Restaurants, butchers and delicatessens ask us for a tabletop chamber vacuum sealer that packs fresh and moist food in plastic bags.
We expect to sell 2,000 a year and want one model to cover the everyday bag sizes.

1. It takes bags up to 300 mm wide, empties them and welds them shut in one cycle. The operator chooses the vacuum and the sealing time.
2. It takes a piece of food 200 mm wide, 120 mm front to back and 130 mm high.
3. It removes 99 % of the air within 60 s.
4. It stands on a 700 mm deep counter, at most 480 mm wide and 420 mm high when closed. Two people must be able to lift it: 50 kg at most.
5. The operator can watch the bag throughout. The lid opens by itself to at least 40 degrees, closes with no more than 50 N at its front edge, and can never drop on a hand.
6. If the power fails in mid-cycle, the lid can still be opened.
7. Brine and broth get spilled. Where the chamber's walls meet its floor, the corners have a radius of at least 10 mm for wiping, and half a litre of spilled liquid must not run into the works.
8. It runs from an earthed 230 V socket. Bare electrical parts within reach carry 24 V at most.
9. It does 100 packs a day for five years, apart from wearing parts.
10. Any pump oil can be checked and drained from outside. The inside is reached by undoing no more than four screws.
11. Works cost is at most 600 euros.
12. The maker is a sheet-metal shop with small machining and moulding. Its press brake's ram gets in the way of deep U-shaped folds, and its moulding tools end at parts of 200 mm.

---

**What the air does**

Almost every load here comes from the air outside. A chamber for 300 mm bags needs an opening of about 330 x 426 mm, so full vacuum puts 330 x 426 x 0.1 = 14 kN on its floor. The lid's gasket runs 350 x 452 mm, so the lid takes about 16 kN. These loads come and go with every pack, some 180,000 times in five years.

The chamber holds about 17 l. Removing 99 % of the air takes ln(100) = 4.6 times volume over pump speed. A 4 m3/h pump (1.1 l/s) needs 70 s and fails the brief. An 8 m3/h oil rotary vane pump needs 35 s, so I buy that one, with its own check valve.

**Where the pump goes**

The pump is 120 mm across its oil box and about 350 mm long. Beside the tub, the width would be 42 mm of deck for the gasket, 330 of opening, 3 of wall, 120 of pump and 1 of casing: 496 mm against 480. I lay it crosswise under the rear of the tub. Its filler ends 175 mm above the bench and the tub's floor begins at 219, which leaves room for hoses and wires.

The food's height comes from three places: an 88 mm tub, a dish pressed 38 mm deeper into its floor ahead of the pump, and a 40 mm dome in the lid. With a flat lid those 40 mm would go into the tub, and the draw would be 166 mm deep instead of 126.

The dish also carries load. A flat 3 mm floor clamped at its edges would reach about 0.41 x 0.1 x 330² / 3² = 500 MPa, far over the 210 at which 304 stainless yields. With the dish running from wall to wall I estimate about 150 MPa, still to be tested.

Tub and deck are one deep-drawn piece of 3 mm 304. A folded and welded box would need its corners ground by hand, 2,000 times a year. Drawing gives 32 mm upright corners and 14 mm at the floor, and holes are pierced afterwards. The deck is welded to a casing of 1.2 mm 304. One U-shaped casing would strike the brake's ram, so it is two L-shaped halves, laser cut, pressed with louvres, folded and welded at two corners. Threads in thin sheet are hardened clinch nuts.

For service, a removable bottom would mean turning over a 42 kg machine with oil in it. Instead the body tips back 40 degrees on two butt hinges, after two screws are undone, and a bought stay holds it. One hose and the wires cross to the base, with slack. An upright slot of 11 x 32.5 mm in the left grille, closed by a clear pane, shows the oil glass, and a pipe brings the drain out at the rear.

**A lid that floats**

The operator must see the bag, so the lid is clear. Glass weighs twice as much as acrylic for the same thickness and would need a stronger spring. A moulded lid is far beyond a 200 mm tool. I form 25 mm cast acrylic sheet, then rout the gasket groove and mill the hinge and washer seats to 22 mm. Steel sleeves around the hinge screws keep their squeeze off the plastic.

The bought silicone gasket has a thin lip that seals under the hand's force, with the lid 3.5 mm off the deck. Vacuum then draws the lid down another 1.5 mm. A tight hinge would fight that movement, so the 8 mm shaft sits in 10.5 mm holes in the fixed ears. The gas spring holds it up against their tops, and it sinks with the lid.

That 400 N spring pushes on a clevis ahead of the shaft. Shut, its lever is 62 mm: at least 25 N·m against about 20 for the lid. Open, it is 53 mm: 21 against about 13. So the lid rises by itself, and the spring's full length stops it at 48 degrees. It is pinned at both ends with no release, so the lid can't drop while the spring keeps its gas.

**Lifting the bar with the air outside**

The bag lies across a seal bar at the front while the air leaves, and must then be clamped. Electric actuators would need drives and money that the cost limit doesn't offer. A moving jaw in the lid would need hoses and wires across the hinge. The pump already provides a pressure difference, so I use two cylinders under the floor, with chamber pressure above their pistons. During pumping a valve joins the space below to the chamber, and return springs hold the bar down. Then it admits outside air below.

Two 62 mm pistons give 2 x 3,019 x 0.1 = 604 N. The springs take about 175 and I allow 85 for weight and seal drag, so some 345 N clamps the bag. The bar travels 5.6 mm to a silicone pad in an aluminium channel under the lid. I estimate that the lid sags 0.4 mm between the channel's two screws, so a 0.4 mm shim at each screw lets it sag without bending the channel.

The bar is 310 mm of phenolic laminate with a nickel-chromium ribbon under PTFE-glass tape. A transformer gives 15 V; at 380 W that is 25 A. The current climbs through the brass lift rods, so no cable lies in the chamber. Acetal cylinders and guides insulate the rods. Each guide stands 17 mm above the floor under a drip cap, and a spill first has to fill the dish, which holds over a litre.

The vent valve is open without current, so a power cut lets the air in. The valves sit on one drilled aluminium block with the hose connections, which saves a chain of tees. Pump, valves, transformer, gas spring, gauge and switch are bought. The bezel, 178 mm long, and the cylinders suit the moulding shop; pins, rods and the chamber's suction fitting are turned.

**Putting it together**

Pump, transformer and power board go on the base. The casing halves are welded, then the chamber with its studs; the oil glass's pane and the rear wall's ledge are glued on. Guides, cylinders, valve block, hinge plate, spring and control panel follow. The body is hinged to the base, tipped open to connect hose and wires, and shut with its two screws. Seal bar and lid come last.

**Check against the brief**

1. Bags: met in size, with a 310 mm bar and a 304 mm pad. Vacuum and sealing time are set by keys on the panel, and a pressure sensor on the control board, joined to the valve block by a tube, reads the vacuum: met. Weld strength is to be tested.
2. Food: met for room in the chamber. At the edges of a 120 mm deep piece, where the dish slopes, 152 mm is clear. A square-edged piece measures 660 mm round and a 300 mm bag 600, so it doesn't fit that bag. The buyer must say whether the piece is rounded, since a wider bag needs a longer bar and a wider chamber.
3. Air: 35 s at the pump's rated speed; to be tested with the hoses.
4. Size: met, at 425 mm wide over the screw heads, 593 deep before the cord, and 377 high. Mass: 42 kg, met if pump and transformer weigh what I assume.
5. View, self-opening and 48 degrees: met. Never dropping: missed in one case, since a single gas spring holds the lid and it would fall if that spring lost its gas. It needs a bought stay that locks by itself as the lid rises, holds the lid's 20 N·m without the spring and is released by hand; that adds a movement to each pack, and its place outside the gasket has to be worked out. The model that follows has neither this stay nor the well that I ask for under 7, and can't be released without them. I estimate up to 36 N to close; to be tested.
6. Power cut: met by the normally open vent valve.
7. Corners: met, 14 mm at the tightest. Half a litre spilled in the chamber stays in the dish: met. Liquid spilled on the deck behind the gasket can run down through the gas spring's slot: missed there. A closed well round the spring, under that slot and the narrow one beside it, must drain out at the rear, to be tested with half a litre; how it clears the swinging spring, its post and its pin has to be worked out. Liquid running off the deck would also enter plain slots in the side walls, and the gap between body and base along the rear hinges. So vents and grilles are louvres that open downward and shed it 4.5 mm outside the wall, with a clear pane behind the oil glass's slot. Across the rear wall a folded ledge sheds it 12 mm out, 4 mm past the hinges, which stand out 8. Both are to be tested with half a litre, and the pump's cooling with the louvres.
8. Voltage: met, 15 V at the ribbon and 16.5 with mains 10 % high; earth wires join base, body and pump.
9. Life: to be tested, above all the hinge leaf and tub. The acrylic lid isn't shown: flat, it would reach about 0.41 x 0.1 x 350² / 23.5² = 9 MPa in every pack; the peaks at its groove and holes must be worked out against fatigue and crazing, since its bursting would endanger the operator.
10. Service: met, two screws, with oil glass and drain reached from outside.
11. Cost: not costed, so 600 euros isn't shown; quotes and shop hours must be added up before release. Lifting the bar with the existing pump and forming the lid from stock sheet serve it.
12. Maker's limits: met in moulding, by the 178 mm bezel, and in folding the casing, by its L-shaped halves. The gas spring's post, a U 40 mm wide and 38 deep, needs a goose-neck punch, still to be checked, or two welded angles. Drawing the chamber needs a large press, which the brief doesn't mention; if the maker has none, that work must be bought in. Forming the lid and routing its 528 mm length may exceed the shop too, and would be bought in likewise.

Some weak spots stay open. Under vacuum the gasket is squeezed from 12 to 8 mm, 33 %, more than the 30 % I would like; most of that is the folding lip, which must be shorter if tests show it taking a set. There is no liquid trap before the pump, so boiling broth can reach its oil; one must be added to the chamber hose. Splashes thrown up from the counter can still enter the louvres, which need a baffle that lets the pump's air through. With no cap on the sealing time the ribbon may pass the tape's 260 °C, and even below that the tape is a wearing part. Overheated PTFE gives off harmful fumes, so the controller caps the sealing time below that point, at a limit still to be found by testing packs in quick succession at 253 V, since mains 10 % high gives the ribbon 21 % more power; no machine is sold before that limit is set. The lid screws are tightened with a torque driver, because full M6 tension would cone their washers; its setting is to be found on sample lids. The pressure sensor's hole spacing must be checked against its data sheet before boards are ordered.

design.py (build123d, millimetres) builds the pieces and their assembly, and ends with product, the parts list, where each made piece names the folder of its shop programs. Its other words: bodies: what moves as one, the first standing still; joins: how the copies of a body hold; joints: a tree, each at 0 in the pose drawn; after: joints that move first; holds_by: the pair that keeps a setting, or hand, or load; stops: copies that meet at the end of a range; loops: pins that close a linkage; springs: their two ends; cables: drawn only; order: each copy with the way it comes from, and how far; show: about six seconds of the product at work; comes_out: pulls right out; bends: pressed aside as the other moves; yearly: how many are made in a year; spec: the ratings, loads, sizes and flows of such a product. Part 1 of 3:

FILE: design.py
"""Tabletop chamber vacuum sealer: 310 mm seal bar, 8 m3/h pump, 230 V."""
from math import atan2, degrees, radians, tan

from build123d import *


# Casing: two bent halves, welded at two corners, since one deep U strikes the brake's ram
WIDTH, DEPTH, FOOT_H, CASE_TOP = 415, 540, 20, 304
SKIN, SKIN_R, LEDGE, MITRE_GAP = 1.2, 1.2, 16, 0.5
LOUVRE, LOUVRE_PITCH = (60, 9, 4.5), (65, 13)  # length, height and reach; pressed outward and open only downward, so that liquid runs past
LOUVRE_FIELDS = [((265, 264), (6, 3)), ((407, 100.5), (3, 8))]  # vents under the deck, and a grille beside the pump
OIL_WINDOW, OIL_WINDOW_AT, OIL_PANE = (32.5, 11), (407, 91), (42, 21)  # a slot in the left grille, before the pump's sight glass, and the pane that closes it
DRIP_LEDGE, DRIP_Z = (410, 12, 4, 16), 118  # length, reach, fall and height; it stands above the rear hinges
CASE_SCREW_Y, CASE_SCREW_Z, SEAT_W = 15, 32, 20  # two screws lock the body's front; it stands on a tab of the base beside each foot
CLEAR = {3: 3.4, 4: 4.5, 5: 5.5, 6: 6.6, 8: 9}
CLINCH = {3: (4.2, 6.3, 1.5), 5: (6.4, 8.7, 2)}  # shank, body, height

# With its two front screws out, the body tips back on two butt hinges and a stay holds it
TIP_Z, TIP_GAP, TIP_OPEN = 84, 2, 40
BUTT, BUTT_X, BUTT_T, KNUCKLE_D, BUTT_PITCH = (40, 50), 170, 2, 8, (22, 30)
BUTT_SCREWS = {side: [(s * BUTT_X + x * BUTT_PITCH[0] / 2, TIP_Z + z * BUTT_PITCH[1] / 2) for s in (-1, 1) for x in (-1, 1)] for side, z in (("base", -1), ("body", 1))}
STAY_X, STAY_FOOT, STAY_HEAD, STAY_STROKE, STAY_SLEEVE = 200, (200, 35), (400, 240), 140, (8, 4)
STAY_SCREWS = [(STAY_X - x, STAY_FOOT[0]) for x in (13, 27)]

# Chamber
DECK_Z, DECK_INSET, DECK_CORNER, DECK_EDGE = 310, 3, 9, 6
TUB_T = 3  # the floor bears 14 kN
TUB, TUB_Y, TUB_DEPTH, TUB_CORNER, TUB_RIM, TUB_FOOT = (330, 426), 245, 88, 32, 8, 14
DISH_W, DISH_DEPTH, DISH_ARC, DISH_SLOPE, DISH_BLEND = 184, 38, 560, 35, 30  # the dish runs from wall to wall and stiffens the floor
STRUT_SLOT, SIDE_SLOT, SIDE_SLOT_X, SLOT_Y = (28, 42), (6, 42), 22, 499
PORT_Y, PORT_Z, PORT_HOLE = 258, 257, 13.5
FLOOR_UNDER = DECK_Z - TUB_DEPTH - TUB_T

# Lid, sized as it lies shut
LID, LID_Y, LID_GAP, LID_CORNER, LID_BEVEL, LID_OPEN = (386, 528), 267, 3.5, 5, 1.5, 48
LID_SHEET, LID_T = 25, 23.5  # drawn at the formed sheet's mean thickness; the brim keeps the sheet's own
LID_FACED, LEAF_SEAT, LEAF_SEAT_R = 22, (248, 477), 7  # under the leaf and the washers the lid is milled to one thickness, whatever the cast sheet's
DOME, DOME_Y, DOME_CORNER = (284, 312), 282, 66
DOME_H, DOME_DRAFT, DOME_TOP_R, DOME_FOOT_R = 40, 30, 35, 29
GASKET, GASKET_CORNER, GROOVE_W, GROOVE_DEPTH, ROOT_R = (350, 452), 32, 8, 6, 1
GASKET_H, GASKET_BODY, GASKET_FOOT, GASKET_GRIP, LIP_ROOT, LIP_TIP = 12, 7.5, 4, 1.3, (-4, -1.9), (0.9, 2.2)
LID_SCREWS, LID_SCREW_Y, LID_SEAT = (-105, -35, 35, 105), 497, (20.5, 6)
LID_SLEEVE, CLEVIS_SLEEVE, SLEEVE_PLAY = 8, 11, 1  # steel sleeves take the bolts' squeeze off the acrylic
MAGNET, MAGNET_AT = (6, 3), (152, 497)
LID_Z = DECK_Z + LID_GAP
CHANNEL, CHANNEL_T, CHANNEL_WEB, CHANNEL_SCREW_X = (304, 28, 14), 2, 8, 131
CHANNEL_HOLE, CHANNEL_WASHER, WASHER_SEAT = 6, (16, 2), 18
CHANNEL_SHIM = (12, 0.4)  # as thick as the lid sags between the two screws under vacuum
PAD_H, PAD_GRIP, PAD_SHORE = 9.5, 1.4, 30

# Hinge and gas spring
HINGE_Y, HINGE_Z, HINGE_T, HINGE_R = 554, 320, 3, 4
LEAF_W, LEAF_FRONT, LEAF_EAR, LEAF_EAR_R = 240, 481, 20, 6
LEAF_RELIEF = 8  # its end is round, since the gas spring loads the ears and the vacuum unloads them in every cycle
APRON_W, APRON_Y, APRON_DROP = 190, 16, 10  # the leaf's rear flange stays a finger's width off the hinge plate
EAR_HOLE, HINGE_FLOAT = 10.5, 2.4  # the gas spring holds the shaft up in these holes; it sinks as the vacuum draws the lid down on its gasket
BUSH_D, BUSH_FLANGE, END_PLAY = 10, (15, 1), 0.4
EAR_X = LEAF_W / 2 + BUSH_FLANGE[1] + END_PLAY
HORN_X, HORN_FOOT, HORN_TOP, EAR_R = 131, 286, 329, 9
PLATE_W, PLATE_Z, PLATE_TOP, EAR_Z, EAR_NOTCH = 304, 224, 309, 244, 32  # below the deck
PLATE_ROWS, PLATE_HOLE = (250, 288), 6
PLATE_SCREWS = [(x, z) for x in (-142, 0, 142) for z in PLATE_ROWS]
PIN_D, PIN_HOLE, PIN_END, CLIP_GROOVE = 8, 8.2, 1.5, (6, 0.8)  # grooves for DIN 6799 6
CLEVIS_Y, CLEVIS_D, CLEVIS_DROP, CLEVIS_END, CLEVIS_SLOT, CLEVIS_SHANK, CLEVIS_THREAD = 494, 20, 14, 7, (10.5, 17), 37, 15
EYE_D, EYE_W, STRUT_D, STRUT_TUBE, STRUT_STROKE = 16, 10, 22, (16, 122), 60
STRUT_GUIDE, STRUT_PISTON = 30, 10  # at full extension the piston stops on a long guide, so the rod keeps two bores in the tube
ANCHOR_Y, ANCHOR_Z, ANCHOR_HOLE = 512, 151, 8.3  # the spring's foot is pinned in the post, so it carries and damps the lid at every angle
POST, POST_T, POST_Z = (40, 38), 2, (89, 298)

# Seal bar
BAR, BAR_Y, BAR_TOP, BAR_R, STROKE = (310, 20, 40), 87, 288, 5, 8
STRAP_T, STRAP_R, STRAP_W, STRAP_GAP, STRAP_FROM = 1, 2, 14, 3, 84
STRAP_SCREWS, STRAP_THREAD, RIBBON_SCREW_DROP = (112, 138), 9, 10
RIBBON, TAPE_T, TAPE_DROP, LINER_W = (4, 0.15), 0.25, 26, 9
BAR_Z = BAR_TOP - BAR[2]
STRAP_END, STRAP_TOP = BAR[0] / 2 + STRAP_GAP + STRAP_T, BAR[2] + TAPE_T
BAG_GAP = LID_Z - CHANNEL_SHIM[1] - CHANNEL_WEB - PAD_H - BAR_TOP - 2 * TAPE_T

# Lift cylinders, measured down from the underside of the tub's floor
LIFT_X, BORE, CUP_DEPTH, CUP_WALL = 95, 62, 38, 3
FLANGE, FLANGE_T, STUD_PITCH, STUD_HOLE, STUD_RELIEF, FACE_GROOVE = 78, 4, 64, 7, 10.5, (70, 2.7, 1.5)
GLAND_BOSS, GLAND_END, ROD_GROOVE, ROD_GROOVE_Z = 17, 50, (13.5, 2.7), 44
AIR_Y, AIR_BOSS, AIR_END = 19, 11, 48
PISTON_D, PISTON_H, PISTON_HUB, PISTON_GROOVE, PISTON_LEAD = 61.8, 10, (18, 1.5), (56.6, 4), 0.4
ROD_D, ROD_SEAT, ROD_SEAL_D, ROD_PRESS_D, ROD_TAIL, ROD_THREAD, ROD_TIP = 12, 10, 9.95, 10.04, 62, 15, (6, 14)
GUIDE_D, GUIDE_BORE, GUIDE_COLLAR, GUIDE_SLEEVE, GUIDE_TOP = 18, 13, (34, 2.5), 26, 20
GUIDE_SEAL, GUIDE_SEAT = (24, 1.5), 1.3
CAP_D, CAP_H, CAP_HUB, CAP_BORE, CAP_ROOM = 23, 17, 6, 11.9, 20
SPRING_D, SPRING_WIRE, SPRING_FREE, SPRING_COILS = 32, 2.2, 52, 3
PISTON_TOP, SPRING_TOP = CUP_DEPTH - PISTON_H, GUIDE_SEAT + GUIDE_COLLAR[1]
SPRING_FITTED = PISTON_TOP - SPRING_TOP
ROD_SHOULDER = BAR_Z - STRAP_T - FLOOR_UNDER
STUDS = [(x * STUD_PITCH / 2, y * STUD_PITCH / 2) for x in (-1, 1) for y in (-1, 1)]

# Suction fitting
SUCTION_HEX, SUCTION_NECK, SUCTION_CAP = (22, 4), (16, 7), (19, 2, 6)
SUCTION_SHANK, SUCTION_BORE, SUCTION_HOLES, SEAL_T = 16, 8.5, 5.5, 1.5
G18, G14, G38 = (9.728, 0.907), (13.157, 1.337), (16.662, 1.337)  # ISO 228 G1/8, G1/4, G3/8: diameter, pitch

# Control panel, about the middle of the bezel
BEZEL, BEZEL_Z, BEZEL_CORNER, BEZEL_WALL, BEZEL_H = (178, 114), 169, 8, 2.5, 4.5
FILM, FILM_CORNER, FILM_T = (155, 97), 4, 0.15
KEYS, KEY_D, KEY_HOLE, KEY_TRAVEL = [(x, y) for x in (-59, 34, 58) for y in (-2, -26)], 8, 14, 0.25
LAMPS, LAMP_HOLE = [(x, y) for x in (-59, 34) for y in (13, -41)], 4
WINDOW, DISPLAY, DISPLAY_AT = (43, 20), (37.7, 19, 11.2), (48, 29)
PANEL_CORD = 3  # a closed-cell sponge cord in the bezel's hollow border
BOSSES, BOSS_D, BOSS_PILOT, SLEEVE = [(-71, -39), (71, -39), (-71, 9), (71, 9), (14, -14), (14, 39)], 6.5, 2.3, 8
BOSS_H = SKIN + SLEEVE - 0.4
CONTROL_BOARD, BOARD_T = (156, 94), 1.6
CONTROL_PLUGS, SENSOR_AT = {"bus": (-20, -38), "lid": (-45, 38)}, (-23, 28)
SENSOR_BODY, SENSOR_ROWS = (13.4, 10, 6), 13.08  # Honeywell HSC DIP package: two rows of four leads, 0.515 in apart
BOARD_FACE = -SKIN - SLEEVE
GAUGE_AT, GAUGE_BEZEL, GAUGE_CASE = (146, 200), 54, 42
SWITCH_AT, SWITCH_FRAME, SWITCH_CUTOUT = (146, 135), (36, 46), (22, 30)

# Base and what stands on it
BASE_T, BASE_R, BASE_H, BASE_RELIEF, BASE_PLAY = 2, 2, 26, 2, 0.8
BASE = (WIDTH - 2 * (SKIN + BASE_PLAY), DEPTH - SKIN - BASE_PLAY)
BASE_Y, BASE_TOP, BASE_BACK = DEPTH - BASE[1] / 2, FOOT_H + BASE_T, TIP_Z - TIP_GAP - FOOT_H
SEAT_REACH, SEAT_X = SKIN + BASE_PLAY + 0.5, (BASE[0] - SEAT_W) / 2 - BASE_T - BASE_R - BASE_RELIEF
FOOT_D, FEET = 46, [(x, y) for x in (-178, 178) for y in (32, 500)]
PUMP_Y, MOUNT_H = 410, 15
PUMP_MOUNTS = [(x, y) for x in (-130, 110) for y in (-75, 75)]
PUMP_INLET, PUMP_DRAIN, DRAIN_PIPE, DRAIN_HOLE = (-50, -70, 95), (-120, 67, 20), 80, 24
GLAND_AT = (120, 58)
TRANSFORMER_AT, TRANSFORMER_SCREWS = (-110, 235), [(x, y) for x in (-38, 38) for y in (-36, 36)]
POWER_BOARD, POWER_AT, STANDOFF_H = (100, 180), (100, 190), 12
POWER_SCREWS = [(x, y) for x in (-44, 44) for y in (-84, 10, 84)]
POWER_PLUGS = {"mains": (43, -63), "pump": (43, -13), "heat": (43, 55), "bus": (-24, -83), "vent": (-44, -2), "seal": (-44, -22)}
COVER, COVER_CORNER, COVER_T, COVER_H = (124, 204), 6, 1.5, 35
TERMINAL_AT, EARTH_AT = (120, 512), (30, 515)
LOOM_X, LOOM_PITCH, LOOM_CLIP = 70, 4.5, (56, 14, 12)
WIRE_BEND = 3.5  # cords and wires bend on a radius of so many times their size

# Valve block on the body's left wall, above the pump's inlet
MANIFOLD, MANIFOLD_AT, GALLERY_D, GALLERY_Z = (170, 40, 30), (165, 150), 8.8, 14
MANIFOLD_PORTS = {"pump": (-55, G14), "vent": (-10, G14), "seal": (35, G14), "sensor": (70, G18)}
MANIFOLD_SCREWS, MANIFOLD_THREAD, PORT_THREAD = [(-32, -13), (55, 13)], 11, 9
TEE_Z, BOND_AT = 130, (45, 115)
REED_BODY, REED_OFFSET = (29, 14, 7), 6  # the magnet's pole stands over one blade, not over the gap
VALVE_LIFT = 2

UP, DOWN = (Align.CENTER, Align.CENTER, Align.MIN), (Align.CENTER, Align.CENTER, Align.MAX)


def strip(points, t, r):
    """Section of sheet t thick along a middle line, bent to the inside radius r."""
    with BuildSketch() as section:
        with BuildLine():
            FilletPolyline(*points, radius=r + t / 2)
        trace(line_width=t)
    return section.sketch


def turned(*points):
    """A round body about z from its (radius, z) outline."""
    with BuildPart() as body:
        with BuildSketch(Plane.XZ):
            Polygon(*points, align=None)
        revolve()
    return body.part


def louvre():
    """All that lies under a louvre's outer face: x along the wall, y up, z outward. Origin: the middle of its lower edge."""
    length, height, reach = LOUVRE
    with BuildPart() as form:
        with BuildSketch(Plane.YZ):
            Polygon((0, 0), (height, 0), (height - reach, reach), (0, reach), align=None)
        extrude(amount=length / 2, both=True)
        with BuildSketch(Plane.XZ):
            Polygon((-length / 2, 0), (length / 2, 0), (length / 2 - reach, reach), (reach - length / 2, reach), align=None)
        extrude(amount=-height, mode=Mode.INTERSECT)
    return form.part


def louvre_places(side):
    """Louvres of the right wall (1) or the left (-1), where the grille leaves room for the oil pane."""
    (length, height, _), (along, up) = LOUVRE, LOUVRE_PITCH
    places = [(y + along * (n - (columns - 1) / 2), z + up * (m - (rows - 1) / 2))
              for (y, z), (columns, rows) in LOUVRE_FIELDS for n in range(columns) for m in range(rows)]
    wall = Plane((side * WIDTH / 2, 0, 0), x_dir=(0, side, 0), z_dir=(side, 0, 0)).location
    return [wall * Pos(side * y, z) for y, z in places
            if side > 0 or abs(y - OIL_WINDOW_AT[0]) > (length + OIL_PANE[1]) / 2 or abs(z + height / 2 - OIL_WINDOW_AT[1]) > (height + OIL_PANE[0]) / 2]


def louvred(half, side):
    """A casing half with the louvres pressed into its side wall."""
    form, places = louvre(), louvre_places(side)
    with BuildPart() as pressed:
        add(half)
        with Locations(*places):
            add(form)
        with Locations(*[place * Pos(0, 0, -SKIN) for place in places]):
            add(form, mode=Mode.SUBTRACT)
    return pressed.part


def front_cuts():
    """Openings of the front wall, in x and z."""
    with BuildSketch() as cuts:
        with Locations((0, BEZEL_Z)):
            for places, d in ((KEYS, KEY_D + 4), (LAMPS, 6), (BOSSES, BOSS_D + 1.3)):
                with Locations(*places):
                    Circle(d / 2)
            with Locations(DISPLAY_AT):
                RectangleRounded(WINDOW[0], WINDOW[1] + 2, 1)
        with Locations(GAUGE_AT):
            Circle(GAUGE_CASE / 2 + 0.3)
        with Locations(SWITCH_AT):
            Rectangle(SWITCH_CUTOUT[0] + 0.2, SWITCH_CUTOUT[1] + 0.2)
        with Locations((-SEAT_X, FOOT_H), (SEAT_X, FOOT_H)):
            Rectangle(SEAT_W + 2, 2 * BASE_T)
    return cuts.sketch


def side_cuts(left):
    """Openings of a side wall, in y and z."""
    with BuildSketch() as cuts:
        with Locations((CASE_SCREW_Y, CASE_SCREW_Z)):
            Circle(CLEAR[5] / 2 + 0.5)
        if left:
            with Locations(OIL_WINDOW_AT):
                SlotOverall(*OIL_WINDOW, rotation=90)
            with Locations(*[(MANIFOLD_AT[0] - x, MANIFOLD_AT[1] - y) for x, y in MANIFOLD_SCREWS]):
                Circle(CLEAR[5] / 2 + 0.25)
    return cuts.sketch


def rear_cuts():
    # Openings of the rear wall, in x and z
    with BuildSketch() as cuts:
        with Locations(*[p for p in PLATE_SCREWS if p[0]], *BUTT_SCREWS["body"]):
            Circle(CLINCH[5][0] / 2)
        with Locations(*[(0, z) for z in PLATE_ROWS]):
            Circle(CLEAR[5] / 2 + 0.5)
        with Locations(BOND_AT):
            Circle(2)
    return cuts.sketch


def casing_half():
    """An end wall and one side, each with a mitred ledge for the deck. Origin: the middle of the machine, on the bench."""
    x, y, bend = WIDTH / 2, DEPTH / 2, SKIN + SKIN_R
    with BuildPart() as half:
        with BuildSketch(Plane.XY.offset(FOOT_H)):
            add(strip([(SKIN - x, SKIN / 2 - y), (x - SKIN / 2, SKIN / 2 - y), (x - SKIN / 2, y - SKIN)], SKIN, SKIN_R))
        extrude(amount=CASE_TOP - bend - FOOT_H)
        for turn, out, length in ((0, x, y), (-90, y, x)):
            with BuildPart(mode=Mode.PRIVATE) as ledge:
                with BuildSketch(Plane.XZ):
                    add(strip([(out - SKIN / 2, CASE_TOP - 5), (out - SKIN / 2, CASE_TOP - SKIN / 2), (out - LEDGE, CASE_TOP - SKIN / 2)], SKIN, SKIN_R))
                extrude(amount=length, both=True)
                with BuildSketch():
                    end = length - bend - MITRE_GAP
                    Polygon((out, -end), (out, end), (out - bend, end), (out - LEDGE, end - LEDGE + bend), (out - LEDGE, LEDGE - bend - end), (out - bend, -end), align=None)
                extrude(amount=CASE_TOP, mode=Mode.INTERSECT)
            add(ledge.part.rotate(Axis.Z, turn))
    return half.part


def make_front_casing():
    with BuildPart() as casing:
        add(louvred(casing_half().moved(Pos(0, DEPTH / 2)), 1))
        extrude(Plane.XZ * front_cuts(), amount=SKIN, both=True, mode=Mode.SUBTRACT)
        extrude(Plane.YZ.offset(WIDTH / 2) * side_cuts(left=False), amount=SKIN, both=True, mode=Mode.SUBTRACT)
    return casing.part


def make_rear_casing():
    foot, bend = TIP_Z + TIP_GAP, SKIN + SKIN_R
    with BuildPart() as casing:
        add(louvred(casing_half().moved(Pos(0, DEPTH / 2) * Rot(Z=180)), -1))
        extrude(Plane.XZ.offset(-DEPTH) * rear_cuts(), amount=SKIN, both=True, mode=Mode.SUBTRACT)
        extrude(Plane.YZ.offset(-WIDTH / 2) * side_cuts(left=True), amount=SKIN, both=True, mode=Mode.SUBTRACT)
        with Locations((0, DEPTH, foot + bend)):  # below the hinges the base closes the rear
            Box(WIDTH, 2 * (bend + TIP_GAP), TIP_Z, align=DOWN, mode=Mode.SUBTRACT)
        with BuildSketch(Plane.YZ):  # a ledge stiffens the wall's lower edge, where the strut post leans on it
            add(strip([(DEPTH - SKIN / 2, foot + 5), (DEPTH - SKIN / 2, foot + SKIN / 2), (DEPTH - LEDGE, foot + SKIN / 2)], SKIN, SKIN_R))
        extrude(amount=WIDTH / 2 - bend - TIP_GAP, both=True)
    return casing.part


def base_holes():
    """Holes of the base's floor, about its middle."""
    groups = [(FEET, CLEAR[8]), ([(x, PUMP_Y + y) for x, y in PUMP_MOUNTS], CLEAR[6]), ([EARTH_AT], 4), (STAY_SCREWS, CLEAR[5]),
              ([(TRANSFORMER_AT[0] + x, TRANSFORMER_AT[1] + y) for x, y in TRANSFORMER_SCREWS], CLINCH[5][0]),
              ([(POWER_AT[0] + x, POWER_AT[1] + y) for x, y in POWER_SCREWS], CLINCH[3][0]),
              ([(TERMINAL_AT[0] + x, TERMINAL_AT[1]) for x in (-22, 22)], CLINCH[3][0])]
    with BuildSketch() as holes:
        for places, d in groups:
            with Locations(*[(x, y - BASE_Y) for x, y in places]):
                Circle(d / 2)
    return holes.sketch


def back_holes():
    """Holes of the base's rear flange, in x and the height above its underside."""
    with BuildSketch() as holes:
        for places, d in ((BUTT_SCREWS["base"], CLINCH[5][0]), ([GLAND_AT], 16.4), ([(PUMP_DRAIN[0], BASE_TOP + MOUNT_H + PUMP_DRAIN[2])], DRAIN_HOLE)):
            with Locations(*[(x, z - FOOT_H) for x, z in places]):
                Circle(d / 2)
    return holes.sketch

def make_base():
    x, y, bend = BASE[0] / 2, BASE[1] / 2, BASE_T + BASE_R
    with BuildPart() as base:
        for plane, out, length, last in ((Plane.XZ, x, y, BASE_H), (Plane.YZ, y, x, BASE_BACK)):
            with BuildSketch(plane):
                side = out - BASE_T / 2
                add(strip([(-side, BASE_H), (-side, BASE_T / 2), (side, BASE_T / 2), (side, last)], BASE_T, BASE_R))
            extrude(amount=length - bend - BASE_RELIEF, both=True)
        with Locations((-SEAT_X, -y), (SEAT_X, -y)):  # the seats are the front flange's ends, left flat; it runs whole from foot to foot
            Box(SEAT_W + 2 * BASE_RELIEF, 2 * (bend + BASE_RELIEF), BASE_H, align=UP, mode=Mode.SUBTRACT)
        with Locations((-SEAT_X, -y - SEAT_REACH), (SEAT_X, -y - SEAT_REACH)):
            Box(SEAT_W, SEAT_REACH + bend + BASE_RELIEF, BASE_T, align=(Align.CENTER, Align.MIN, Align.MIN))
        extrude(base_holes(), amount=BASE_T, mode=Mode.SUBTRACT)
        extrude(Plane.XZ.offset(-y) * back_holes(), amount=BASE_T, both=True, mode=Mode.SUBTRACT)
        with Locations((0, CASE_SCREW_Y - BASE_Y, CASE_SCREW_Z - FOOT_H)):
            Cylinder(CLINCH[5][0] / 2, WIDTH, rotation=(0, 90, 0), mode=Mode.SUBTRACT)
    return base.part


def make_board_cover():
    """Keeps drips and hands off the power board."""
    with BuildPart() as cover:
        with BuildSketch():
            RectangleRounded(*COVER, COVER_CORNER)
            with Locations(*POWER_SCREWS):
                Circle(CLEAR[4] / 2, mode=Mode.SUBTRACT)
        extrude(amount=COVER_T)
    return cover.part


def make_oil_pane():
    """Closes the slot before the pump's sight glass; cut from the board cover's sheet."""
    with BuildPart() as pane:
        with BuildSketch():
            RectangleRounded(*OIL_PANE, 3)
        extrude(amount=COVER_T)
    return pane.part


def make_drip_ledge():
    """Sheds what runs down the rear wall clear of the hinges and the gap under them. Origin: the wall's face, level with the drip edge."""
    length, reach, fall, height = DRIP_LEDGE
    with BuildPart() as ledge:
        with BuildSketch(Plane.YZ):
            add(strip([(SKIN / 2, height), (SKIN / 2, fall), (reach, 0)], SKIN, SKIN_R))
        extrude(amount=length / 2, both=True)
    return ledge.part


def chamber_form(under, skirt):
    """All that lies below the chamber's top face, or below a face so far under it. Origin: the middle of the tub, at deck level."""
    floor, span = -TUB_DEPTH - under, TUB[0] + 2 * under + 2
    edge, drop = DISH_W / 2 + under * tan(radians(DISH_SLOPE / 2)), DISH_DEPTH + 2
    foot = edge - drop / tan(radians(DISH_SLOPE))
    with BuildPart() as room:
        with BuildSketch(Plane.YZ):
            Polygon((-edge, floor), (-foot, floor - drop), (foot, floor - drop), (edge, floor), align=None)
        extrude(amount=span / 2, both=True)
        with Locations((0, 0, DISH_ARC - TUB_DEPTH - DISH_DEPTH)):
            Cylinder(DISH_ARC + under, TUB[1], rotation=(90, 0, 0), mode=Mode.INTERSECT)
        fillet(room.faces().sort_by(Axis.Z)[0].edges().filter_by(GeomType.LINE, reverse=True), DISH_BLEND + under)
        Box(span, DEPTH, -floor, align=DOWN)
        fillet(room.edges().filter_by(Axis.X).filter_by_position(Axis.Z, floor - 0.01, floor + 0.01).filter_by_position(Axis.Y, -DISH_W, DISH_W), DISH_BLEND - under)
        with BuildSketch():
            RectangleRounded(TUB[0] + 2 * under, TUB[1] + 2 * under, TUB_CORNER + under)
        extrude(amount=-skirt, mode=Mode.INTERSECT)
        walls = room.faces().filter_by(lambda face: abs(face.normal_at().Z) < 0.001)
        fillet(walls.edges().filter_by_position(Axis.Z, -skirt, floor + 0.01), TUB_FOOT + under)
    with BuildPart() as form:
        with BuildSketch(Plane.XY.offset(-under)), Locations((0, DEPTH / 2 - TUB_Y)):
            RectangleRounded(WIDTH - 2 * (DECK_INSET + under), DEPTH - 2 * (DECK_INSET + under), DECK_CORNER - under)
        extrude(amount=under - skirt)
        fillet(form.edges().group_by(Axis.Z)[-1], DECK_EDGE - under)
        add(room.part, mode=Mode.SUBTRACT)
        fillet(form.faces().sort_by(Axis.Z)[-1].inner_wires()[0].edges(), TUB_RIM - under)
    return form.part

def make_chamber():
    skirt, rim = TUB_DEPTH + DISH_DEPTH + 10, CASE_TOP - DECK_Z
    with BuildPart() as chamber:
        add(chamber_form(0, skirt))
        add(chamber_form(TUB_T, skirt), mode=Mode.SUBTRACT)
        with BuildSketch(Plane.XY.offset(rim)):
            Rectangle(2 * WIDTH, 2 * DEPTH)
            Rectangle(TUB[0] + 2 * TUB_RIM + 4, TUB[1] + 2 * TUB_RIM + 4, mode=Mode.SUBTRACT)
        extrude(amount=-skirt, mode=Mode.SUBTRACT)
        with BuildSketch():
            with Locations((0, SLOT_Y - TUB_Y)):
                RectangleRounded(*STRUT_SLOT, 2)
            with Locations((SIDE_SLOT_X, SLOT_Y - TUB_Y)):
                RectangleRounded(*SIDE_SLOT, 1.5)
            with Locations((-LIFT_X, BAR_Y - TUB_Y), (LIFT_X, BAR_Y - TUB_Y)):
                Circle(GUIDE_D / 2 + 0.15)
        extrude(amount=-skirt, mode=Mode.SUBTRACT)
        with Locations((-TUB[0] / 2, PORT_Y - TUB_Y, PORT_Z - DECK_Z)):
            Cylinder(PORT_HOLE / 2, 4 * TUB_T, rotation=(0, 90, 0), mode=Mode.SUBTRACT)
    return chamber.part


def lid_form(over, margin):
    """All that lies below the lid's underside, or below a face so far over it, on a plate 10 thick."""
    spread = over * tan(radians(45 - DOME_DRAFT / 2))
    with BuildPart() as form:
        with Locations((0, 0, -10)):
            Box(LID[0] + 2 * margin, LID[1] + 2 * margin, 10 + over, align=UP)
        with BuildSketch(Plane.XY.offset(over)), Locations((0, DOME_Y - LID_Y)):
            RectangleRounded(DOME[0] + 2 * spread, DOME[1] + 2 * spread, DOME_CORNER + spread)
        extrude(amount=DOME_H, taper=DOME_DRAFT)
        fillet(form.edges().group_by(Axis.Z)[-1], DOME_TOP_R + over)
        brim = form.faces().filter_by(Plane.XY).sort_by(Axis.Z)[1]
        fillet(brim.inner_wires()[0].edges(), DOME_FOOT_R - over)
    return form.part


def leaf_seat():
    """The flat under the hinge leaf; it runs out over the lid's rear edge."""
    with BuildSketch() as seat, Locations((0, LEAF_SEAT[1] - LID_Y)):
        RectangleRounded(LEAF_SEAT[0], DEPTH - LEAF_SEAT[1], LEAF_SEAT_R, align=(Align.CENTER, Align.MIN))
    return seat.sketch


LID_HOLES = [*[(x, LID_SCREW_Y - LID_Y, LID_SLEEVE + SLEEVE_PLAY) for x in LID_SCREWS], (0, CLEVIS_Y - LID_Y, CLEVIS_SLEEVE + SLEEVE_PLAY),
             *[(s * CHANNEL_SCREW_X, BAR_Y - LID_Y, CHANNEL_HOLE) for s in (-1, 1)]]


def make_lid():
    with BuildPart() as lid:
        add(lid_form(LID_T, 0))
        add(lid_form(0, 0), mode=Mode.SUBTRACT)
        fillet(lid.edges().filter_by(Axis.Z), LID_CORNER)
        brims = lid.faces().filter_by(Plane.XY).sort_by(Axis.Z)[:2]
        chamfer([edge for face in brims for edge in face.outer_wire().edges()], LID_BEVEL)
        with BuildSketch():
            with Locations((0, TUB_Y - LID_Y)):
                RectangleRounded(GASKET[0] + GROOVE_W, GASKET[1] + GROOVE_W, GASKET_CORNER + GROOVE_W / 2)
                RectangleRounded(GASKET[0] - GROOVE_W, GASKET[1] - GROOVE_W, GASKET_CORNER - GROOVE_W / 2, mode=Mode.SUBTRACT)
        extrude(amount=GROOVE_DEPTH, mode=Mode.SUBTRACT)
        fillet(lid.edges(Select.LAST).group_by(Axis.Z)[-1], ROOT_R)
        with Locations(*[(x, LID_SCREW_Y - LID_Y) for x in LID_SCREWS]):
            Cylinder(LID_SEAT[0] / 2, LID_SEAT[1], align=UP, mode=Mode.SUBTRACT)
        fillet(lid.edges(Select.LAST).group_by(Axis.Z)[-1], ROOT_R)
        with BuildSketch(Plane.XY.offset(LID_FACED)):
            add(leaf_seat())
            with Locations((-CHANNEL_SCREW_X, BAR_Y - LID_Y), (CHANNEL_SCREW_X, BAR_Y - LID_Y)):
                Circle(WASHER_SEAT / 2)
        extrude(amount=LID_T, mode=Mode.SUBTRACT)
        for x, y, d in LID_HOLES:
            with Locations((x, y)):
                Hole(d / 2)
        with Locations((MAGNET_AT[0], MAGNET_AT[1] - LID_Y)):
            Cylinder(MAGNET[0] / 2 + 0.05, MAGNET[1], align=UP, mode=Mode.SUBTRACT)
    return lid.part


def tapped(d, pitch, length):
    """A blind tapped hole rising from z = 0, drilled three pitches past its thread."""
    core, floor = (d - pitch) / 2, length + 3 * pitch
    return turned((0, 0), (d / 2, 0), (d / 2, length), (core, length), (core, floor), (0, floor + core * tan(radians(31))))


def make_gasket():
    """A thin lip that leans outward seals under a hand's force; the thick body grips the groove and, under vacuum, carries the lid clear of the deck."""
    heel, half = GROOVE_W / 2 - ROOT_R, (GROOVE_W + GASKET_GRIP) / 2
    with BuildPart() as gasket:
        with BuildSketch(mode=Mode.PRIVATE) as loop:
            RectangleRounded(*GASKET, GASKET_CORNER)
        with BuildSketch(Plane.XZ), Locations((GASKET[0] / 2, 0)):
            lip = [(LIP_ROOT[0], -GASKET_BODY), (LIP_TIP[0], -GASKET_H), (LIP_TIP[1], -GASKET_H), (LIP_ROOT[1], -GASKET_BODY)]
            Polygon((-heel, 0), (-half, -GASKET_FOOT), *lip, (GROOVE_W / 2, -GASKET_BODY), (half, -GASKET_FOOT), (heel, 0), align=None)
        sweep(path=loop.wire())
    return gasket.part


def channel_section():
    x, inner, height = CHANNEL[1] / 2, CHANNEL[1] / 2 - CHANNEL_T, CHANNEL[2]
    side = [(inner, -CHANNEL_WEB), (inner, -height), (x - 0.5, -height), (x, 0.5 - height), (x, -0.5), (x - 0.5, 0)]
    return side + [(-u, v) for u, v in side[::-1]]


def make_counter_channel():
    """An extrusion on a shim at each screw. Under vacuum the lid sags onto its middle, so it stays straight under the bar."""
    with BuildPart() as channel:
        with BuildSketch(Plane.YZ):
            Polygon(*channel_section(), align=None)
        extrude(amount=CHANNEL[0] / 2, both=True)
        with Locations((-CHANNEL_SCREW_X, 0), (CHANNEL_SCREW_X, 0)):
            Hole(2)  # M4
    return channel.part


def pad_section():
    x = (CHANNEL[1] + PAD_GRIP) / 2 - CHANNEL_T
    side = [(x - 1.5, 0), (x, -1.5), (x, 0.5 - PAD_H), (x - 0.5, -PAD_H)]
    return [(-u, v) for u, v in side] + side[::-1]


def make_counter_pad():
    """Extruded silicone of PAD_SHORE Shore A."""
    with BuildPart() as pad:
        with BuildSketch(Plane.YZ):
            Polygon(*pad_section(), align=None)
        extrude(amount=CHANNEL[0] / 2, both=True)
    return pad.part


def make_hinge_leaf():
    """Origin: the middle of the hinge axis."""
    top, side = LID_Z + LID_FACED - HINGE_Z + HINGE_T / 2, (LEAF_W - HINGE_T) / 2
    with BuildPart() as leaf:
        with BuildSketch(Plane.XZ):
            add(strip([(-side, -LEAF_EAR / 2), (-side, top), (side, top), (side, -LEAF_EAR / 2)], HINGE_T, HINGE_R))
        extrude(amount=LEAF_EAR / 2, both=True)
        fillet(leaf.edges().filter_by(Axis.X).group_by(Axis.Z)[0], LEAF_EAR_R)
        with BuildSketch(Plane.YZ):
            add(strip([(0, top), (APRON_Y + HINGE_T / 2, top), (APRON_Y + HINGE_T / 2, -APRON_DROP)], HINGE_T, HINGE_R))
        extrude(amount=APRON_W / 2, both=True)
        with BuildSketch(Plane.XY.offset(top)) as plate:
            with Locations((0, -LEAF_EAR / 2)):
                Rectangle(LEAF_W, HINGE_Y - LEAF_FRONT - LEAF_EAR / 2, align=(Align.CENTER, Align.MAX))
            fillet(plate.vertices().group_by(Axis.Y)[0], 5)
            with Locations(*[(s * LEAF_W / 2, -(LEAF_EAR + LEAF_RELIEF) / 2) for s in (-1, 1)]):
                SlotCenterToCenter(2 * (HINGE_T + HINGE_R), LEAF_RELIEF, mode=Mode.SUBTRACT)
            with Locations(*[(x, LID_SCREW_Y - HINGE_Y) for x in LID_SCREWS]):
                Circle(CLEAR[6] / 2, mode=Mode.SUBTRACT)
            with Locations((0, CLEVIS_Y - HINGE_Y)):
                Circle(CLEAR[8] / 2, mode=Mode.SUBTRACT)
        extrude(amount=HINGE_T / 2, both=True)
        Cylinder(BUSH_D / 2, LEAF_W, rotation=(0, 90, 0), mode=Mode.SUBTRACT)
    return leaf.part


def plate_outline():
    """Right half of the hinge plate, in x and z, up to the root of its ear; then on from under the ear."""
    root = EAR_X + HINGE_T + HINGE_R
    return ([(PLATE_W / 2, PLATE_Z), (PLATE_W / 2, HORN_FOOT), (HORN_X, HORN_TOP), (root, HORN_TOP)],
            [(root, EAR_Z), (root + 2, EAR_Z), (root + 2, EAR_Z - 4), (root - EAR_NOTCH, EAR_Z - 4), (root - EAR_NOTCH, PLATE_TOP)])


def make_hinge_plate():
    """Two horns, each with an ear folded back from its inner edge. Origin: the rear wall's face, on the bench."""
    half = sum(plate_outline(), [])
    with BuildPart() as ear:
        with BuildSketch(Plane.XY.offset(EAR_Z)):
            add(strip([(HORN_X, HINGE_T / 2), (EAR_X + HINGE_T / 2, HINGE_T / 2), (EAR_X + HINGE_T / 2, HINGE_Y - DEPTH + EAR_R)], HINGE_T, HINGE_R))
        extrude(amount=HORN_TOP - EAR_Z)
        fillet(ear.edges().filter_by(Axis.X).group_by(Axis.Y)[-1], EAR_R)
    with BuildPart() as plate:
        with BuildSketch(Plane.XZ):
            Polygon(*half, *[(-x, z) for x, z in half[::-1]], align=None)
            with Locations(*PLATE_SCREWS):
                Circle(PLATE_HOLE / 2, mode=Mode.SUBTRACT)
        extrude(amount=-HINGE_T)
        add([ear.part, ear.part.mirror(Plane.YZ)])
        with Locations((0, HINGE_Y - DEPTH, HINGE_Z - HINGE_FLOAT / 2)):
            Cylinder(EAR_HOLE / 2, PLATE_W, rotation=(0, 90, 0), mode=Mode.SUBTRACT)
    return plate.part


def make_strut_post():
    """Holds the gas spring's foot. Origin: the inside of the rear wall, on the bench."""
    side = (POST[0] - POST_T) / 2
    with BuildPart() as post:
        with BuildSketch(Plane.XY.offset(POST_Z[0])):
            add(strip([(-side, -POST[1]), (-side, -POST_T / 2), (side, -POST_T / 2), (side, -POST[1])], POST_T, POST_T))
        extrude(amount=POST_Z[1] - POST_Z[0])
        with BuildSketch(Plane.XZ), Locations(*[(0, z) for z in PLATE_ROWS]):
            Circle(CLINCH[5][0] / 2)
        extrude(amount=POST_T, mode=Mode.SUBTRACT)
        with BuildSketch(Plane.YZ), Locations((ANCHOR_Y - DEPTH + SKIN, ANCHOR_Z)):
            Circle(ANCHOR_HOLE / 2)
        extrude(amount=POST[0], both=True, mode=Mode.SUBTRACT)
    return post.part


GRIPS = {"Hinge shaft": 2 * (EAR_X + HINGE_T + 1.6 + END_PLAY), "Clevis pin": CLEVIS_D + END_PLAY, "Anchor pin": POST[0] + 2 * END_PLAY}


def make_pin(grip):
    """A pin of bright bar with an E-clip groove at each end of its grip."""
    end = grip / 2 + CLIP_GROOVE[1] + PIN_END
    with BuildPart() as pin:
        Cylinder(PIN_D / 2, 2 * end)
        chamfer(pin.edges().filter_by(GeomType.CIRCLE), 0.5)
        with Locations(*[(0, 0, s * (grip + CLIP_GROOVE[1]) / 2) for s in (-1, 1)]):
            Cylinder(PIN_D / 2, CLIP_GROOVE[1], mode=Mode.SUBTRACT)
            Cylinder(CLIP_GROOVE[0] / 2, CLIP_GROOVE[1])
    return pin.part


def make_hinge_shaft():
    return make_pin(GRIPS["Hinge shaft"])


def make_clevis_pin():
    return make_pin(GRIPS["Clevis pin"])


def make_anchor_pin():
    return make_pin(GRIPS["Anchor pin"])


def make_clevis():
    """Origin: the shoulder under the lid."""
    r, end = CLEVIS_D / 2, -CLEVIS_DROP - CLEVIS_END
    with BuildPart() as clevis:
        add(turned((0, end), (r - 1, end), (r, end + 1), (r, 0), (4, 0), (4, CLEVIS_SHANK - 1), (3, CLEVIS_SHANK), (0, CLEVIS_SHANK)))  # M8
        with Locations((0, 0, end)):
            Box(CLEVIS_SLOT[0], CLEVIS_D, CLEVIS_SLOT[1], align=UP, mode=Mode.SUBTRACT)
        with Locations((0, 0, -CLEVIS_DROP)):
            Cylinder(PIN_HOLE / 2, CLEVIS_D, rotation=(0, 90, 0), mode=Mode.SUBTRACT)
    return clevis.part


def make_seal_bar():
    """Origin: the middle of its underside."""
    with BuildPart() as bar:
        Box(*BAR, align=UP)
        fillet(bar.edges().filter_by(Axis.X).group_by(Axis.Z)[-1], BAR_R)
        with Locations((-LIFT_X, 0), (LIFT_X, 0)):
            Cylinder(ROD_TIP[0] / 2 + 0.25, ROD_TIP[1] + 1, align=UP, mode=Mode.SUBTRACT)
        with Locations(*[(s * x, 0) for s in (-1, 1) for x in STRAP_SCREWS]):
            add(tapped(3, 0.5, STRAP_THREAD), mode=Mode.SUBTRACT)
    return bar.part


def make_contact_strap():
    """Takes the current from a lift rod to the ribbon; its upright leg springs outward and keeps the ribbon taut."""
    with BuildPart() as strap:
        with BuildSketch(Plane.XZ):
            add(strip([(STRAP_FROM, -STRAP_T / 2), (STRAP_END - STRAP_T / 2, -STRAP_T / 2), (STRAP_END - STRAP_T / 2, STRAP_TOP)], STRAP_T, STRAP_R))
        extrude(amount=STRAP_W / 2, both=True)
        with Locations((LIFT_X, 0)):
            Hole(ROD_TIP[0] / 2 + 0.5)
        with Locations(*[(x, 0) for x in STRAP_SCREWS]):
            Hole(CLEAR[3] / 2)
        with Locations((STRAP_END, 0, STRAP_TOP - RIBBON_SCREW_DROP)):
            Cylinder(CLINCH[3][0] / 2, 2 * STRAP_T, rotation=(0, 90, 0), mode=Mode.SUBTRACT)
    return strap.part


def make_ribbon():
    with BuildPart() as ribbon:
        Box(2 * (STRAP_END + RIBBON[1]), *RIBBON, align=UP)
        with Locations(*[(s * (STRAP_END + RIBBON[1] / 2), 0) for s in (-1, 1)]):
            Box(RIBBON[1], 8, RIBBON_SCREW_DROP + 5, align=DOWN)
        with Locations((0, 0, -RIBBON_SCREW_DROP)):
            Cylinder(CLEAR[3] / 2, 3 * STRAP_END, rotation=(0, 90, 0), mode=Mode.SUBTRACT)
    return ribbon.part


def make_cover_tape():
    """Lies over ribbon and liner, and sticks to the bar's sides. Origin: the middle of the bar's top."""
    side, top = (BAR[1] + TAPE_T) / 2, 1.5 * TAPE_T
    with BuildPart() as tape:
        with BuildSketch(Plane.YZ):
            add(strip([(-side, -TAPE_DROP), (-side, top), (side, top), (side, -TAPE_DROP)], TAPE_T, BAR_R))
            with Locations((0, TAPE_T + RIBBON[1] / 2)):
                Rectangle(RIBBON[0] + 0.2, RIBBON[1], mode=Mode.SUBTRACT)
        extrude(amount=BAR[0] / 2, both=True)
    return tape.part


def cylinder_moulding():
    """The lift cylinder as moulded: bore, rod gland and air port are cored undersize."""
    with BuildPart() as cup:
        with BuildSketch():
            RectangleRounded(FLANGE, FLANGE, 7)
        extrude(amount=-FLANGE_T, taper=1)
        for at, d, top, end in (((0, 0), BORE + 2 * CUP_WALL, FLANGE_T, CUP_DEPTH + CUP_WALL), ((0, 0), GLAND_BOSS, CUP_DEPTH, GLAND_END), ((0, AIR_Y), AIR_BOSS, CUP_DEPTH, AIR_END)):
            with BuildSketch(Plane.XY.offset(-top)), Locations(at):
                Circle(d / 2)
            extrude(amount=top - end, taper=0.6)
        rims = cup.edges().filter_by(GeomType.CIRCLE).filter_by(lambda edge: edge.is_closed)
        fillet(rims.filter_by_position(Axis.Z, -CUP_DEPTH - CUP_WALL - 0.1, 0), 0.8)
        with Locations(*STUDS):
            CounterSinkHole(STUD_HOLE / 2, STUD_RELIEF / 2, counter_sink_angle=90)  # room for the studs' weld collars
        with BuildSketch():
            Circle((FACE_GROOVE[0] + FACE_GROOVE[1]) / 2)
            Circle((FACE_GROOVE[0] - FACE_GROOVE[1]) / 2, mode=Mode.SUBTRACT)
        extrude(amount=-FACE_GROOVE[2], mode=Mode.SUBTRACT)
        for at, d, top, end in (((0, 0), BORE - 0.6, 0, CUP_DEPTH), ((0, 0), ROD_SEAT - 0.6, CUP_DEPTH, GLAND_END), ((0, AIR_Y), 4, CUP_DEPTH, AIR_END)):
            with BuildSketch(Plane.XY.offset(-top)), Locations(at):
                Circle(d / 2)
            extrude(amount=top - end, taper=0.6, mode=Mode.SUBTRACT)
    return cup.part

def make_lift_cylinder():
    r, gland, groove = BORE / 2, ROD_SEAT / 2 + 0.05, ROD_GROOVE[0] / 2
    upper, lower = ROD_GROOVE[1] / 2 - ROD_GROOVE_Z, -ROD_GROOVE[1] / 2 - ROD_GROOVE_Z
    with BuildPart() as cup:
        add(cylinder_moulding())
        add(turned((0, 0), (r + 0.7, 0), (r, -2), (r, -CUP_DEPTH), (gland, -CUP_DEPTH), (gland, upper), (groove, upper), (groove, lower),
                   (gland, lower), (gland, -GLAND_END), (0, -GLAND_END)), mode=Mode.SUBTRACT)
        with Locations((0, AIR_Y, -CUP_DEPTH)):
            Cylinder(2.5, AIR_END - CUP_DEPTH, align=DOWN, mode=Mode.SUBTRACT)  # M5
    return cup.part


def make_piston():
    """Origin: its top face. The hub is its seat, and lets the air under it."""
    r, root, skirt = PISTON_D / 2, PISTON_GROOVE[0] / 2, PISTON_HUB[1] - PISTON_H
    upper, lower = (skirt + PISTON_GROOVE[1]) / 2, (skirt - PISTON_GROOVE[1]) / 2
    return turned((ROD_SEAT / 2, -PISTON_LEAD), (ROD_SEAT / 2 + PISTON_LEAD, 0), (r, 0), (r, upper), (root, upper), (root, lower), (r, lower), (r, skirt + 0.5), (r - 0.5, skirt),
                  (PISTON_HUB[0] / 2, skirt), (PISTON_HUB[0] / 2, -PISTON_H), (ROD_SEAT / 2, -PISTON_H))


def make_lift_rod():
    """From below: M6 for the cable lug, the sealing land, the piston's seat, and the tip that the bar plugs on."""
    tail, tip = -ROD_TAIL - ROD_THREAD, ROD_SHOULDER + ROD_TIP[1]
    return turned((0, tail), (2.2, tail), (3, tail + 0.8), (3, -ROD_TAIL - 2), (2.3, -ROD_TAIL - 2), (2.3, -ROD_TAIL), (ROD_SEAL_D / 2 - 0.6, -ROD_TAIL),
                  (ROD_SEAL_D / 2, 1.5 - ROD_TAIL), (ROD_SEAL_D / 2, -CUP_DEPTH - 1), (ROD_PRESS_D / 2, -CUP_DEPTH), (ROD_PRESS_D / 2, -PISTON_TOP),
                  (ROD_D / 2, -PISTON_TOP), (ROD_D / 2, ROD_SHOULDER), (ROD_TIP[0] / 2, ROD_SHOULDER), (ROD_TIP[0] / 2, tip - 1), (ROD_TIP[0] / 2 - 1, tip), (0, tip))


def make_rod_guide():
    """Insulates the rod, seats the spring and stops the piston. Its neck stands high above any spill; the chamber's vacuum passes along its loose bore."""
    r, collar, sleeve, end = GUIDE_D / 2, GUIDE_COLLAR[0] / 2, GUIDE_SLEEVE / 2, STROKE - PISTON_TOP
    return turned((GUIDE_BORE / 2, end), (sleeve, end), (sleeve, -SPRING_TOP), (collar, -SPRING_TOP), (collar, -GUIDE_SEAT), (r, -GUIDE_SEAT),
                  (r, GUIDE_TOP - 1), (r - 1, GUIDE_TOP), (GUIDE_BORE / 2, GUIDE_TOP))


def make_drip_cap():
    """Rides on the rod and hangs over the guide's neck through the whole stroke. Origin: its top."""
    r, bore, room = CAP_D / 2, CAP_BORE / 2, CAP_ROOM / 2
    return turned((bore, 0), (r - 2, 0), (r, -2), (r, -CAP_H), (room, -CAP_H), (room, -CAP_HUB), (bore + 0.5, -CAP_HUB), (bore, 0.5 - CAP_HUB))


def make_return_spring():
    return make_ring(SPRING_D - 2 * SPRING_WIRE, SPRING_D, SPRING_FITTED)

def make_suction_fitting():
    """Air enters at the neck, under a cap that keeps bags off. Origin: the face on the seal."""
    neck, cap = SUCTION_HEX[1] + SUCTION_NECK[1], SUCTION_CAP[0] / 2
    r, bore = G14[0] / 2, SUCTION_BORE / 2
    with BuildPart() as fitting:
        with BuildSketch():
            RegularPolygon(SUCTION_HEX[0] / 2, 6, major_radius=False)
        extrude(amount=SUCTION_HEX[1])
        add(turned((0, -SUCTION_SHANK), (r - 1, -SUCTION_SHANK), (r, 1 - SUCTION_SHANK), (r, -3), (r - 1, -3), (r - 1, 0), (SUCTION_NECK[0] / 2, 0), (SUCTION_NECK[0] / 2, neck),
                   (cap, neck), (cap, neck + SUCTION_CAP[1]), (2, neck + SUCTION_CAP[2]), (0, neck + SUCTION_CAP[2])))
        add(turned((0, -SUCTION_SHANK), (bore, -SUCTION_SHANK), (bore, neck), (0, neck + bore * tan(radians(31)))), mode=Mode.SUBTRACT)
        with Locations((0, 0, neck - SUCTION_NECK[1] / 2)):
            for turn in ((90, 0, 0), (0, 90, 0)):
                Cylinder(SUCTION_HOLES / 2, SUCTION_NECK[0], rotation=turn, mode=Mode.SUBTRACT)
    return fitting.part


def tap_drill(thread):
    return round(thread[0] - thread[1], 1)


def make_manifold():
    """One gallery: the chamber hose at one end, the gauge at the other. Origin: the middle of its underside."""
    length, _, height = MANIFOLD
    ports = [(Pos(x, 0, height), thread) for x, thread in MANIFOLD_PORTS.values()]
    ends = [(Pos(s * length / 2, 0, GALLERY_Z) * Rot(Y=90 * s), thread) for s, thread in ((-1, G14), (1, G18))]
    with BuildPart() as manifold:
        Box(*MANIFOLD, align=UP)
        with Locations((0, 0, GALLERY_Z)):
            Cylinder(GALLERY_D / 2, length, rotation=(0, 90, 0), mode=Mode.SUBTRACT)
        for place, thread in ports + ends:
            with Locations(place):
                Cylinder(thread[0] / 2, PORT_THREAD, align=DOWN, mode=Mode.SUBTRACT)
                Cylinder(tap_drill(thread) / 2, height - GALLERY_Z, align=DOWN, mode=Mode.SUBTRACT)
        with Locations(*MANIFOLD_SCREWS):
            add(tapped(5, 0.8, MANIFOLD_THREAD), mode=Mode.SUBTRACT)
    return manifold.part


def make_bezel():
    """A plate with a raised, cored border. Origin: the middle of its back, on the casing."""
    well = (FILM[0] + 1, FILM[1] + 1)
    with BuildPart() as bezel:
        with BuildSketch():
            RectangleRounded(*BEZEL, BEZEL_CORNER)
        extrude(amount=BEZEL_H, taper=1.5)
        fillet(bezel.edges().group_by(Axis.Z)[-1], 2)
        with BuildSketch(Plane.XY.offset(BEZEL_WALL)):
            RectangleRounded(*well, FILM_CORNER + 0.5)
        extrude(amount=BEZEL_H, mode=Mode.SUBTRACT)
        fillet(bezel.edges().filter_by_position(Axis.Z, BEZEL_WALL - 0.01, BEZEL_WALL + 0.01).filter_by(Plane.XY), 0.5)
        with BuildSketch():
            RectangleRounded(BEZEL[0] - 2 * BEZEL_WALL, BEZEL[1] - 2 * BEZEL_WALL, BEZEL_CORNER - BEZEL_WALL)
            RectangleRounded(well[0] + 2 * BEZEL_WALL, well[1] + 2 * BEZEL_WALL, FILM_CORNER + 3, mode=Mode.SUBTRACT)
        extrude(amount=BEZEL_H - BEZEL_WALL, mode=Mode.SUBTRACT)
        fillet(bezel.faces().filter_by(Plane.XY).sort_by(Axis.Z)[2].edges(), 0.8)
        with BuildSketch(), Locations(*BOSSES):
            Circle(BOSS_D / 2)
        extrude(amount=-BOSS_H, taper=1)
        fillet(bezel.edges(Select.LAST).filter_by(GeomType.CIRCLE).group_by(Axis.Z)[-1], 0.5)
        with Locations(*BOSSES):
            Cylinder(BOSS_PILOT / 2, BOSS_H, align=DOWN, mode=Mode.SUBTRACT)
        with BuildSketch():
            for places, d in ((KEYS, KEY_HOLE), (LAMPS, LAMP_HOLE)):
                with Locations(*places):
                    Circle(d / 2)
            with Locations(DISPLAY_AT):
                RectangleRounded(*WINDOW, 0.8)
        extrude(amount=BEZEL_H, mode=Mode.SUBTRACT)
    return bezel.part


def make_keypad_film():
    """One closed sheet, stuck over keys, lamps and display; it gives under a finger."""
    with BuildPart() as film:
        with BuildSketch():
            RectangleRounded(*FILM, FILM_CORNER)
        extrude(amount=FILM_T)
    return film.part


def make_board(size, holes):
    with BuildPart() as board:
        with BuildSketch():
            Rectangle(*size)
            with Locations(*holes):
                Circle(1.6, mode=Mode.SUBTRACT)
        extrude(amount=BOARD_T)
    return board.part


def make_control_board():
    return make_board(CONTROL_BOARD, BOSSES)


def make_power_board():
    return make_board(POWER_BOARD, POWER_SCREWS)


# Bought parts

def make_ring(bore, outside, height):
    with BuildPart() as ring:
        Cylinder(outside / 2, height, align=UP)
        Hole(bore / 2)
    return ring.part


def make_o_ring(bore, cord):
    return Torus((bore + cord) / 2, cord / 2)


def make_screw(d, length, head, height, key=0):
    """A round head with a hexagon socket, or with a cross recess if it has no key size."""
    with BuildPart() as screw:
        Cylinder(head / 2, height, align=UP)
        fillet(screw.edges().sort_by(Axis.Z)[-1], 0.6 * height)
        Cylinder(d / 2, length, align=DOWN)
        with BuildSketch(Plane.XY.offset(height)):
            if key:
                RegularPolygon(key / 2, 6, major_radius=False)
            else:
                Rectangle(d, d / 5)
                Rectangle(d / 5, d)
        extrude(amount=-height / 2, mode=Mode.SUBTRACT)
    return screw.part


def make_nut(d, flats, height):
    with BuildPart() as nut:
        with BuildSketch():
            RegularPolygon(flats / 2, 6, major_radius=False)
            Circle(d / 2, mode=Mode.SUBTRACT)
        extrude(amount=height)
    return nut.part


def make_clinch_nut(d):
    shank, body, height = CLINCH[d]
    return turned((d / 2, -0.9), (shank / 2, -0.9), (shank / 2, 0), (body / 2, 0), (body / 2, height), (d / 2, height))


def make_e_clip():
    with BuildPart() as clip:
        add(make_ring(CLIP_GROOVE[0], 12, 0.7))
        with Locations((6, 0)):
            Box(12, 5.2, 2, mode=Mode.SUBTRACT)
    return clip.part


def make_lug(d):
    """A ring terminal; its barrel points along +x."""
    with BuildPart() as lug:
        with BuildSketch():
            Circle(d)
            Rectangle(d + 12, 5, align=(Align.MIN, Align.CENTER))
            Circle(d / 2 + 0.2, mode=Mode.SUBTRACT)
        extrude(amount=1)
        with Locations((d + 8, 0, 0)):
            Box(8, 5, 4, align=UP)
    return lug.part


def make_foot():
    with BuildPart() as foot:
        Cylinder(FOOT_D / 2, 10, align=UP)
        fillet(foot.edges().filter_by(GeomType.CIRCLE), 3)
        Cylinder(14, FOOT_H, align=UP)
        Cylinder(4, FOOT_H + 12, align=UP)
    return foot.part


def make_strut_end(reach, *outline):
    """An eye at the origin and a round body along +z."""
    with BuildPart() as end:
        Cylinder(EYE_D / 2, EYE_W, rotation=(0, 90, 0))
        Box(EYE_W, 12, reach, align=UP)
        add(turned(*outline))
        Cylinder(PIN_D / 2 + 0.05, EYE_W, rotation=(0, 90, 0), mode=Mode.SUBTRACT)
    return end.part


def make_strut_tube():
    r, (start, end) = STRUT_D / 2, STRUT_TUBE
    return make_strut_end(start, (0, start), (r - 2, start), (r, start + 2), (r, end), (5.05, end), (5.05, end - STRUT_GUIDE), (r - 1.5, end - STRUT_GUIDE), (r - 1.5, start + 4), (0, start + 4))


def make_strut_rod(length):
    head = length - STRUT_TUBE[1] + STRUT_GUIDE
    return make_strut_end(16, (0, 16), (5, 16), (5, head), (STRUT_D / 2 - 1.55, head), (STRUT_D / 2 - 1.55, head + STRUT_PISTON), (0, head + STRUT_PISTON))
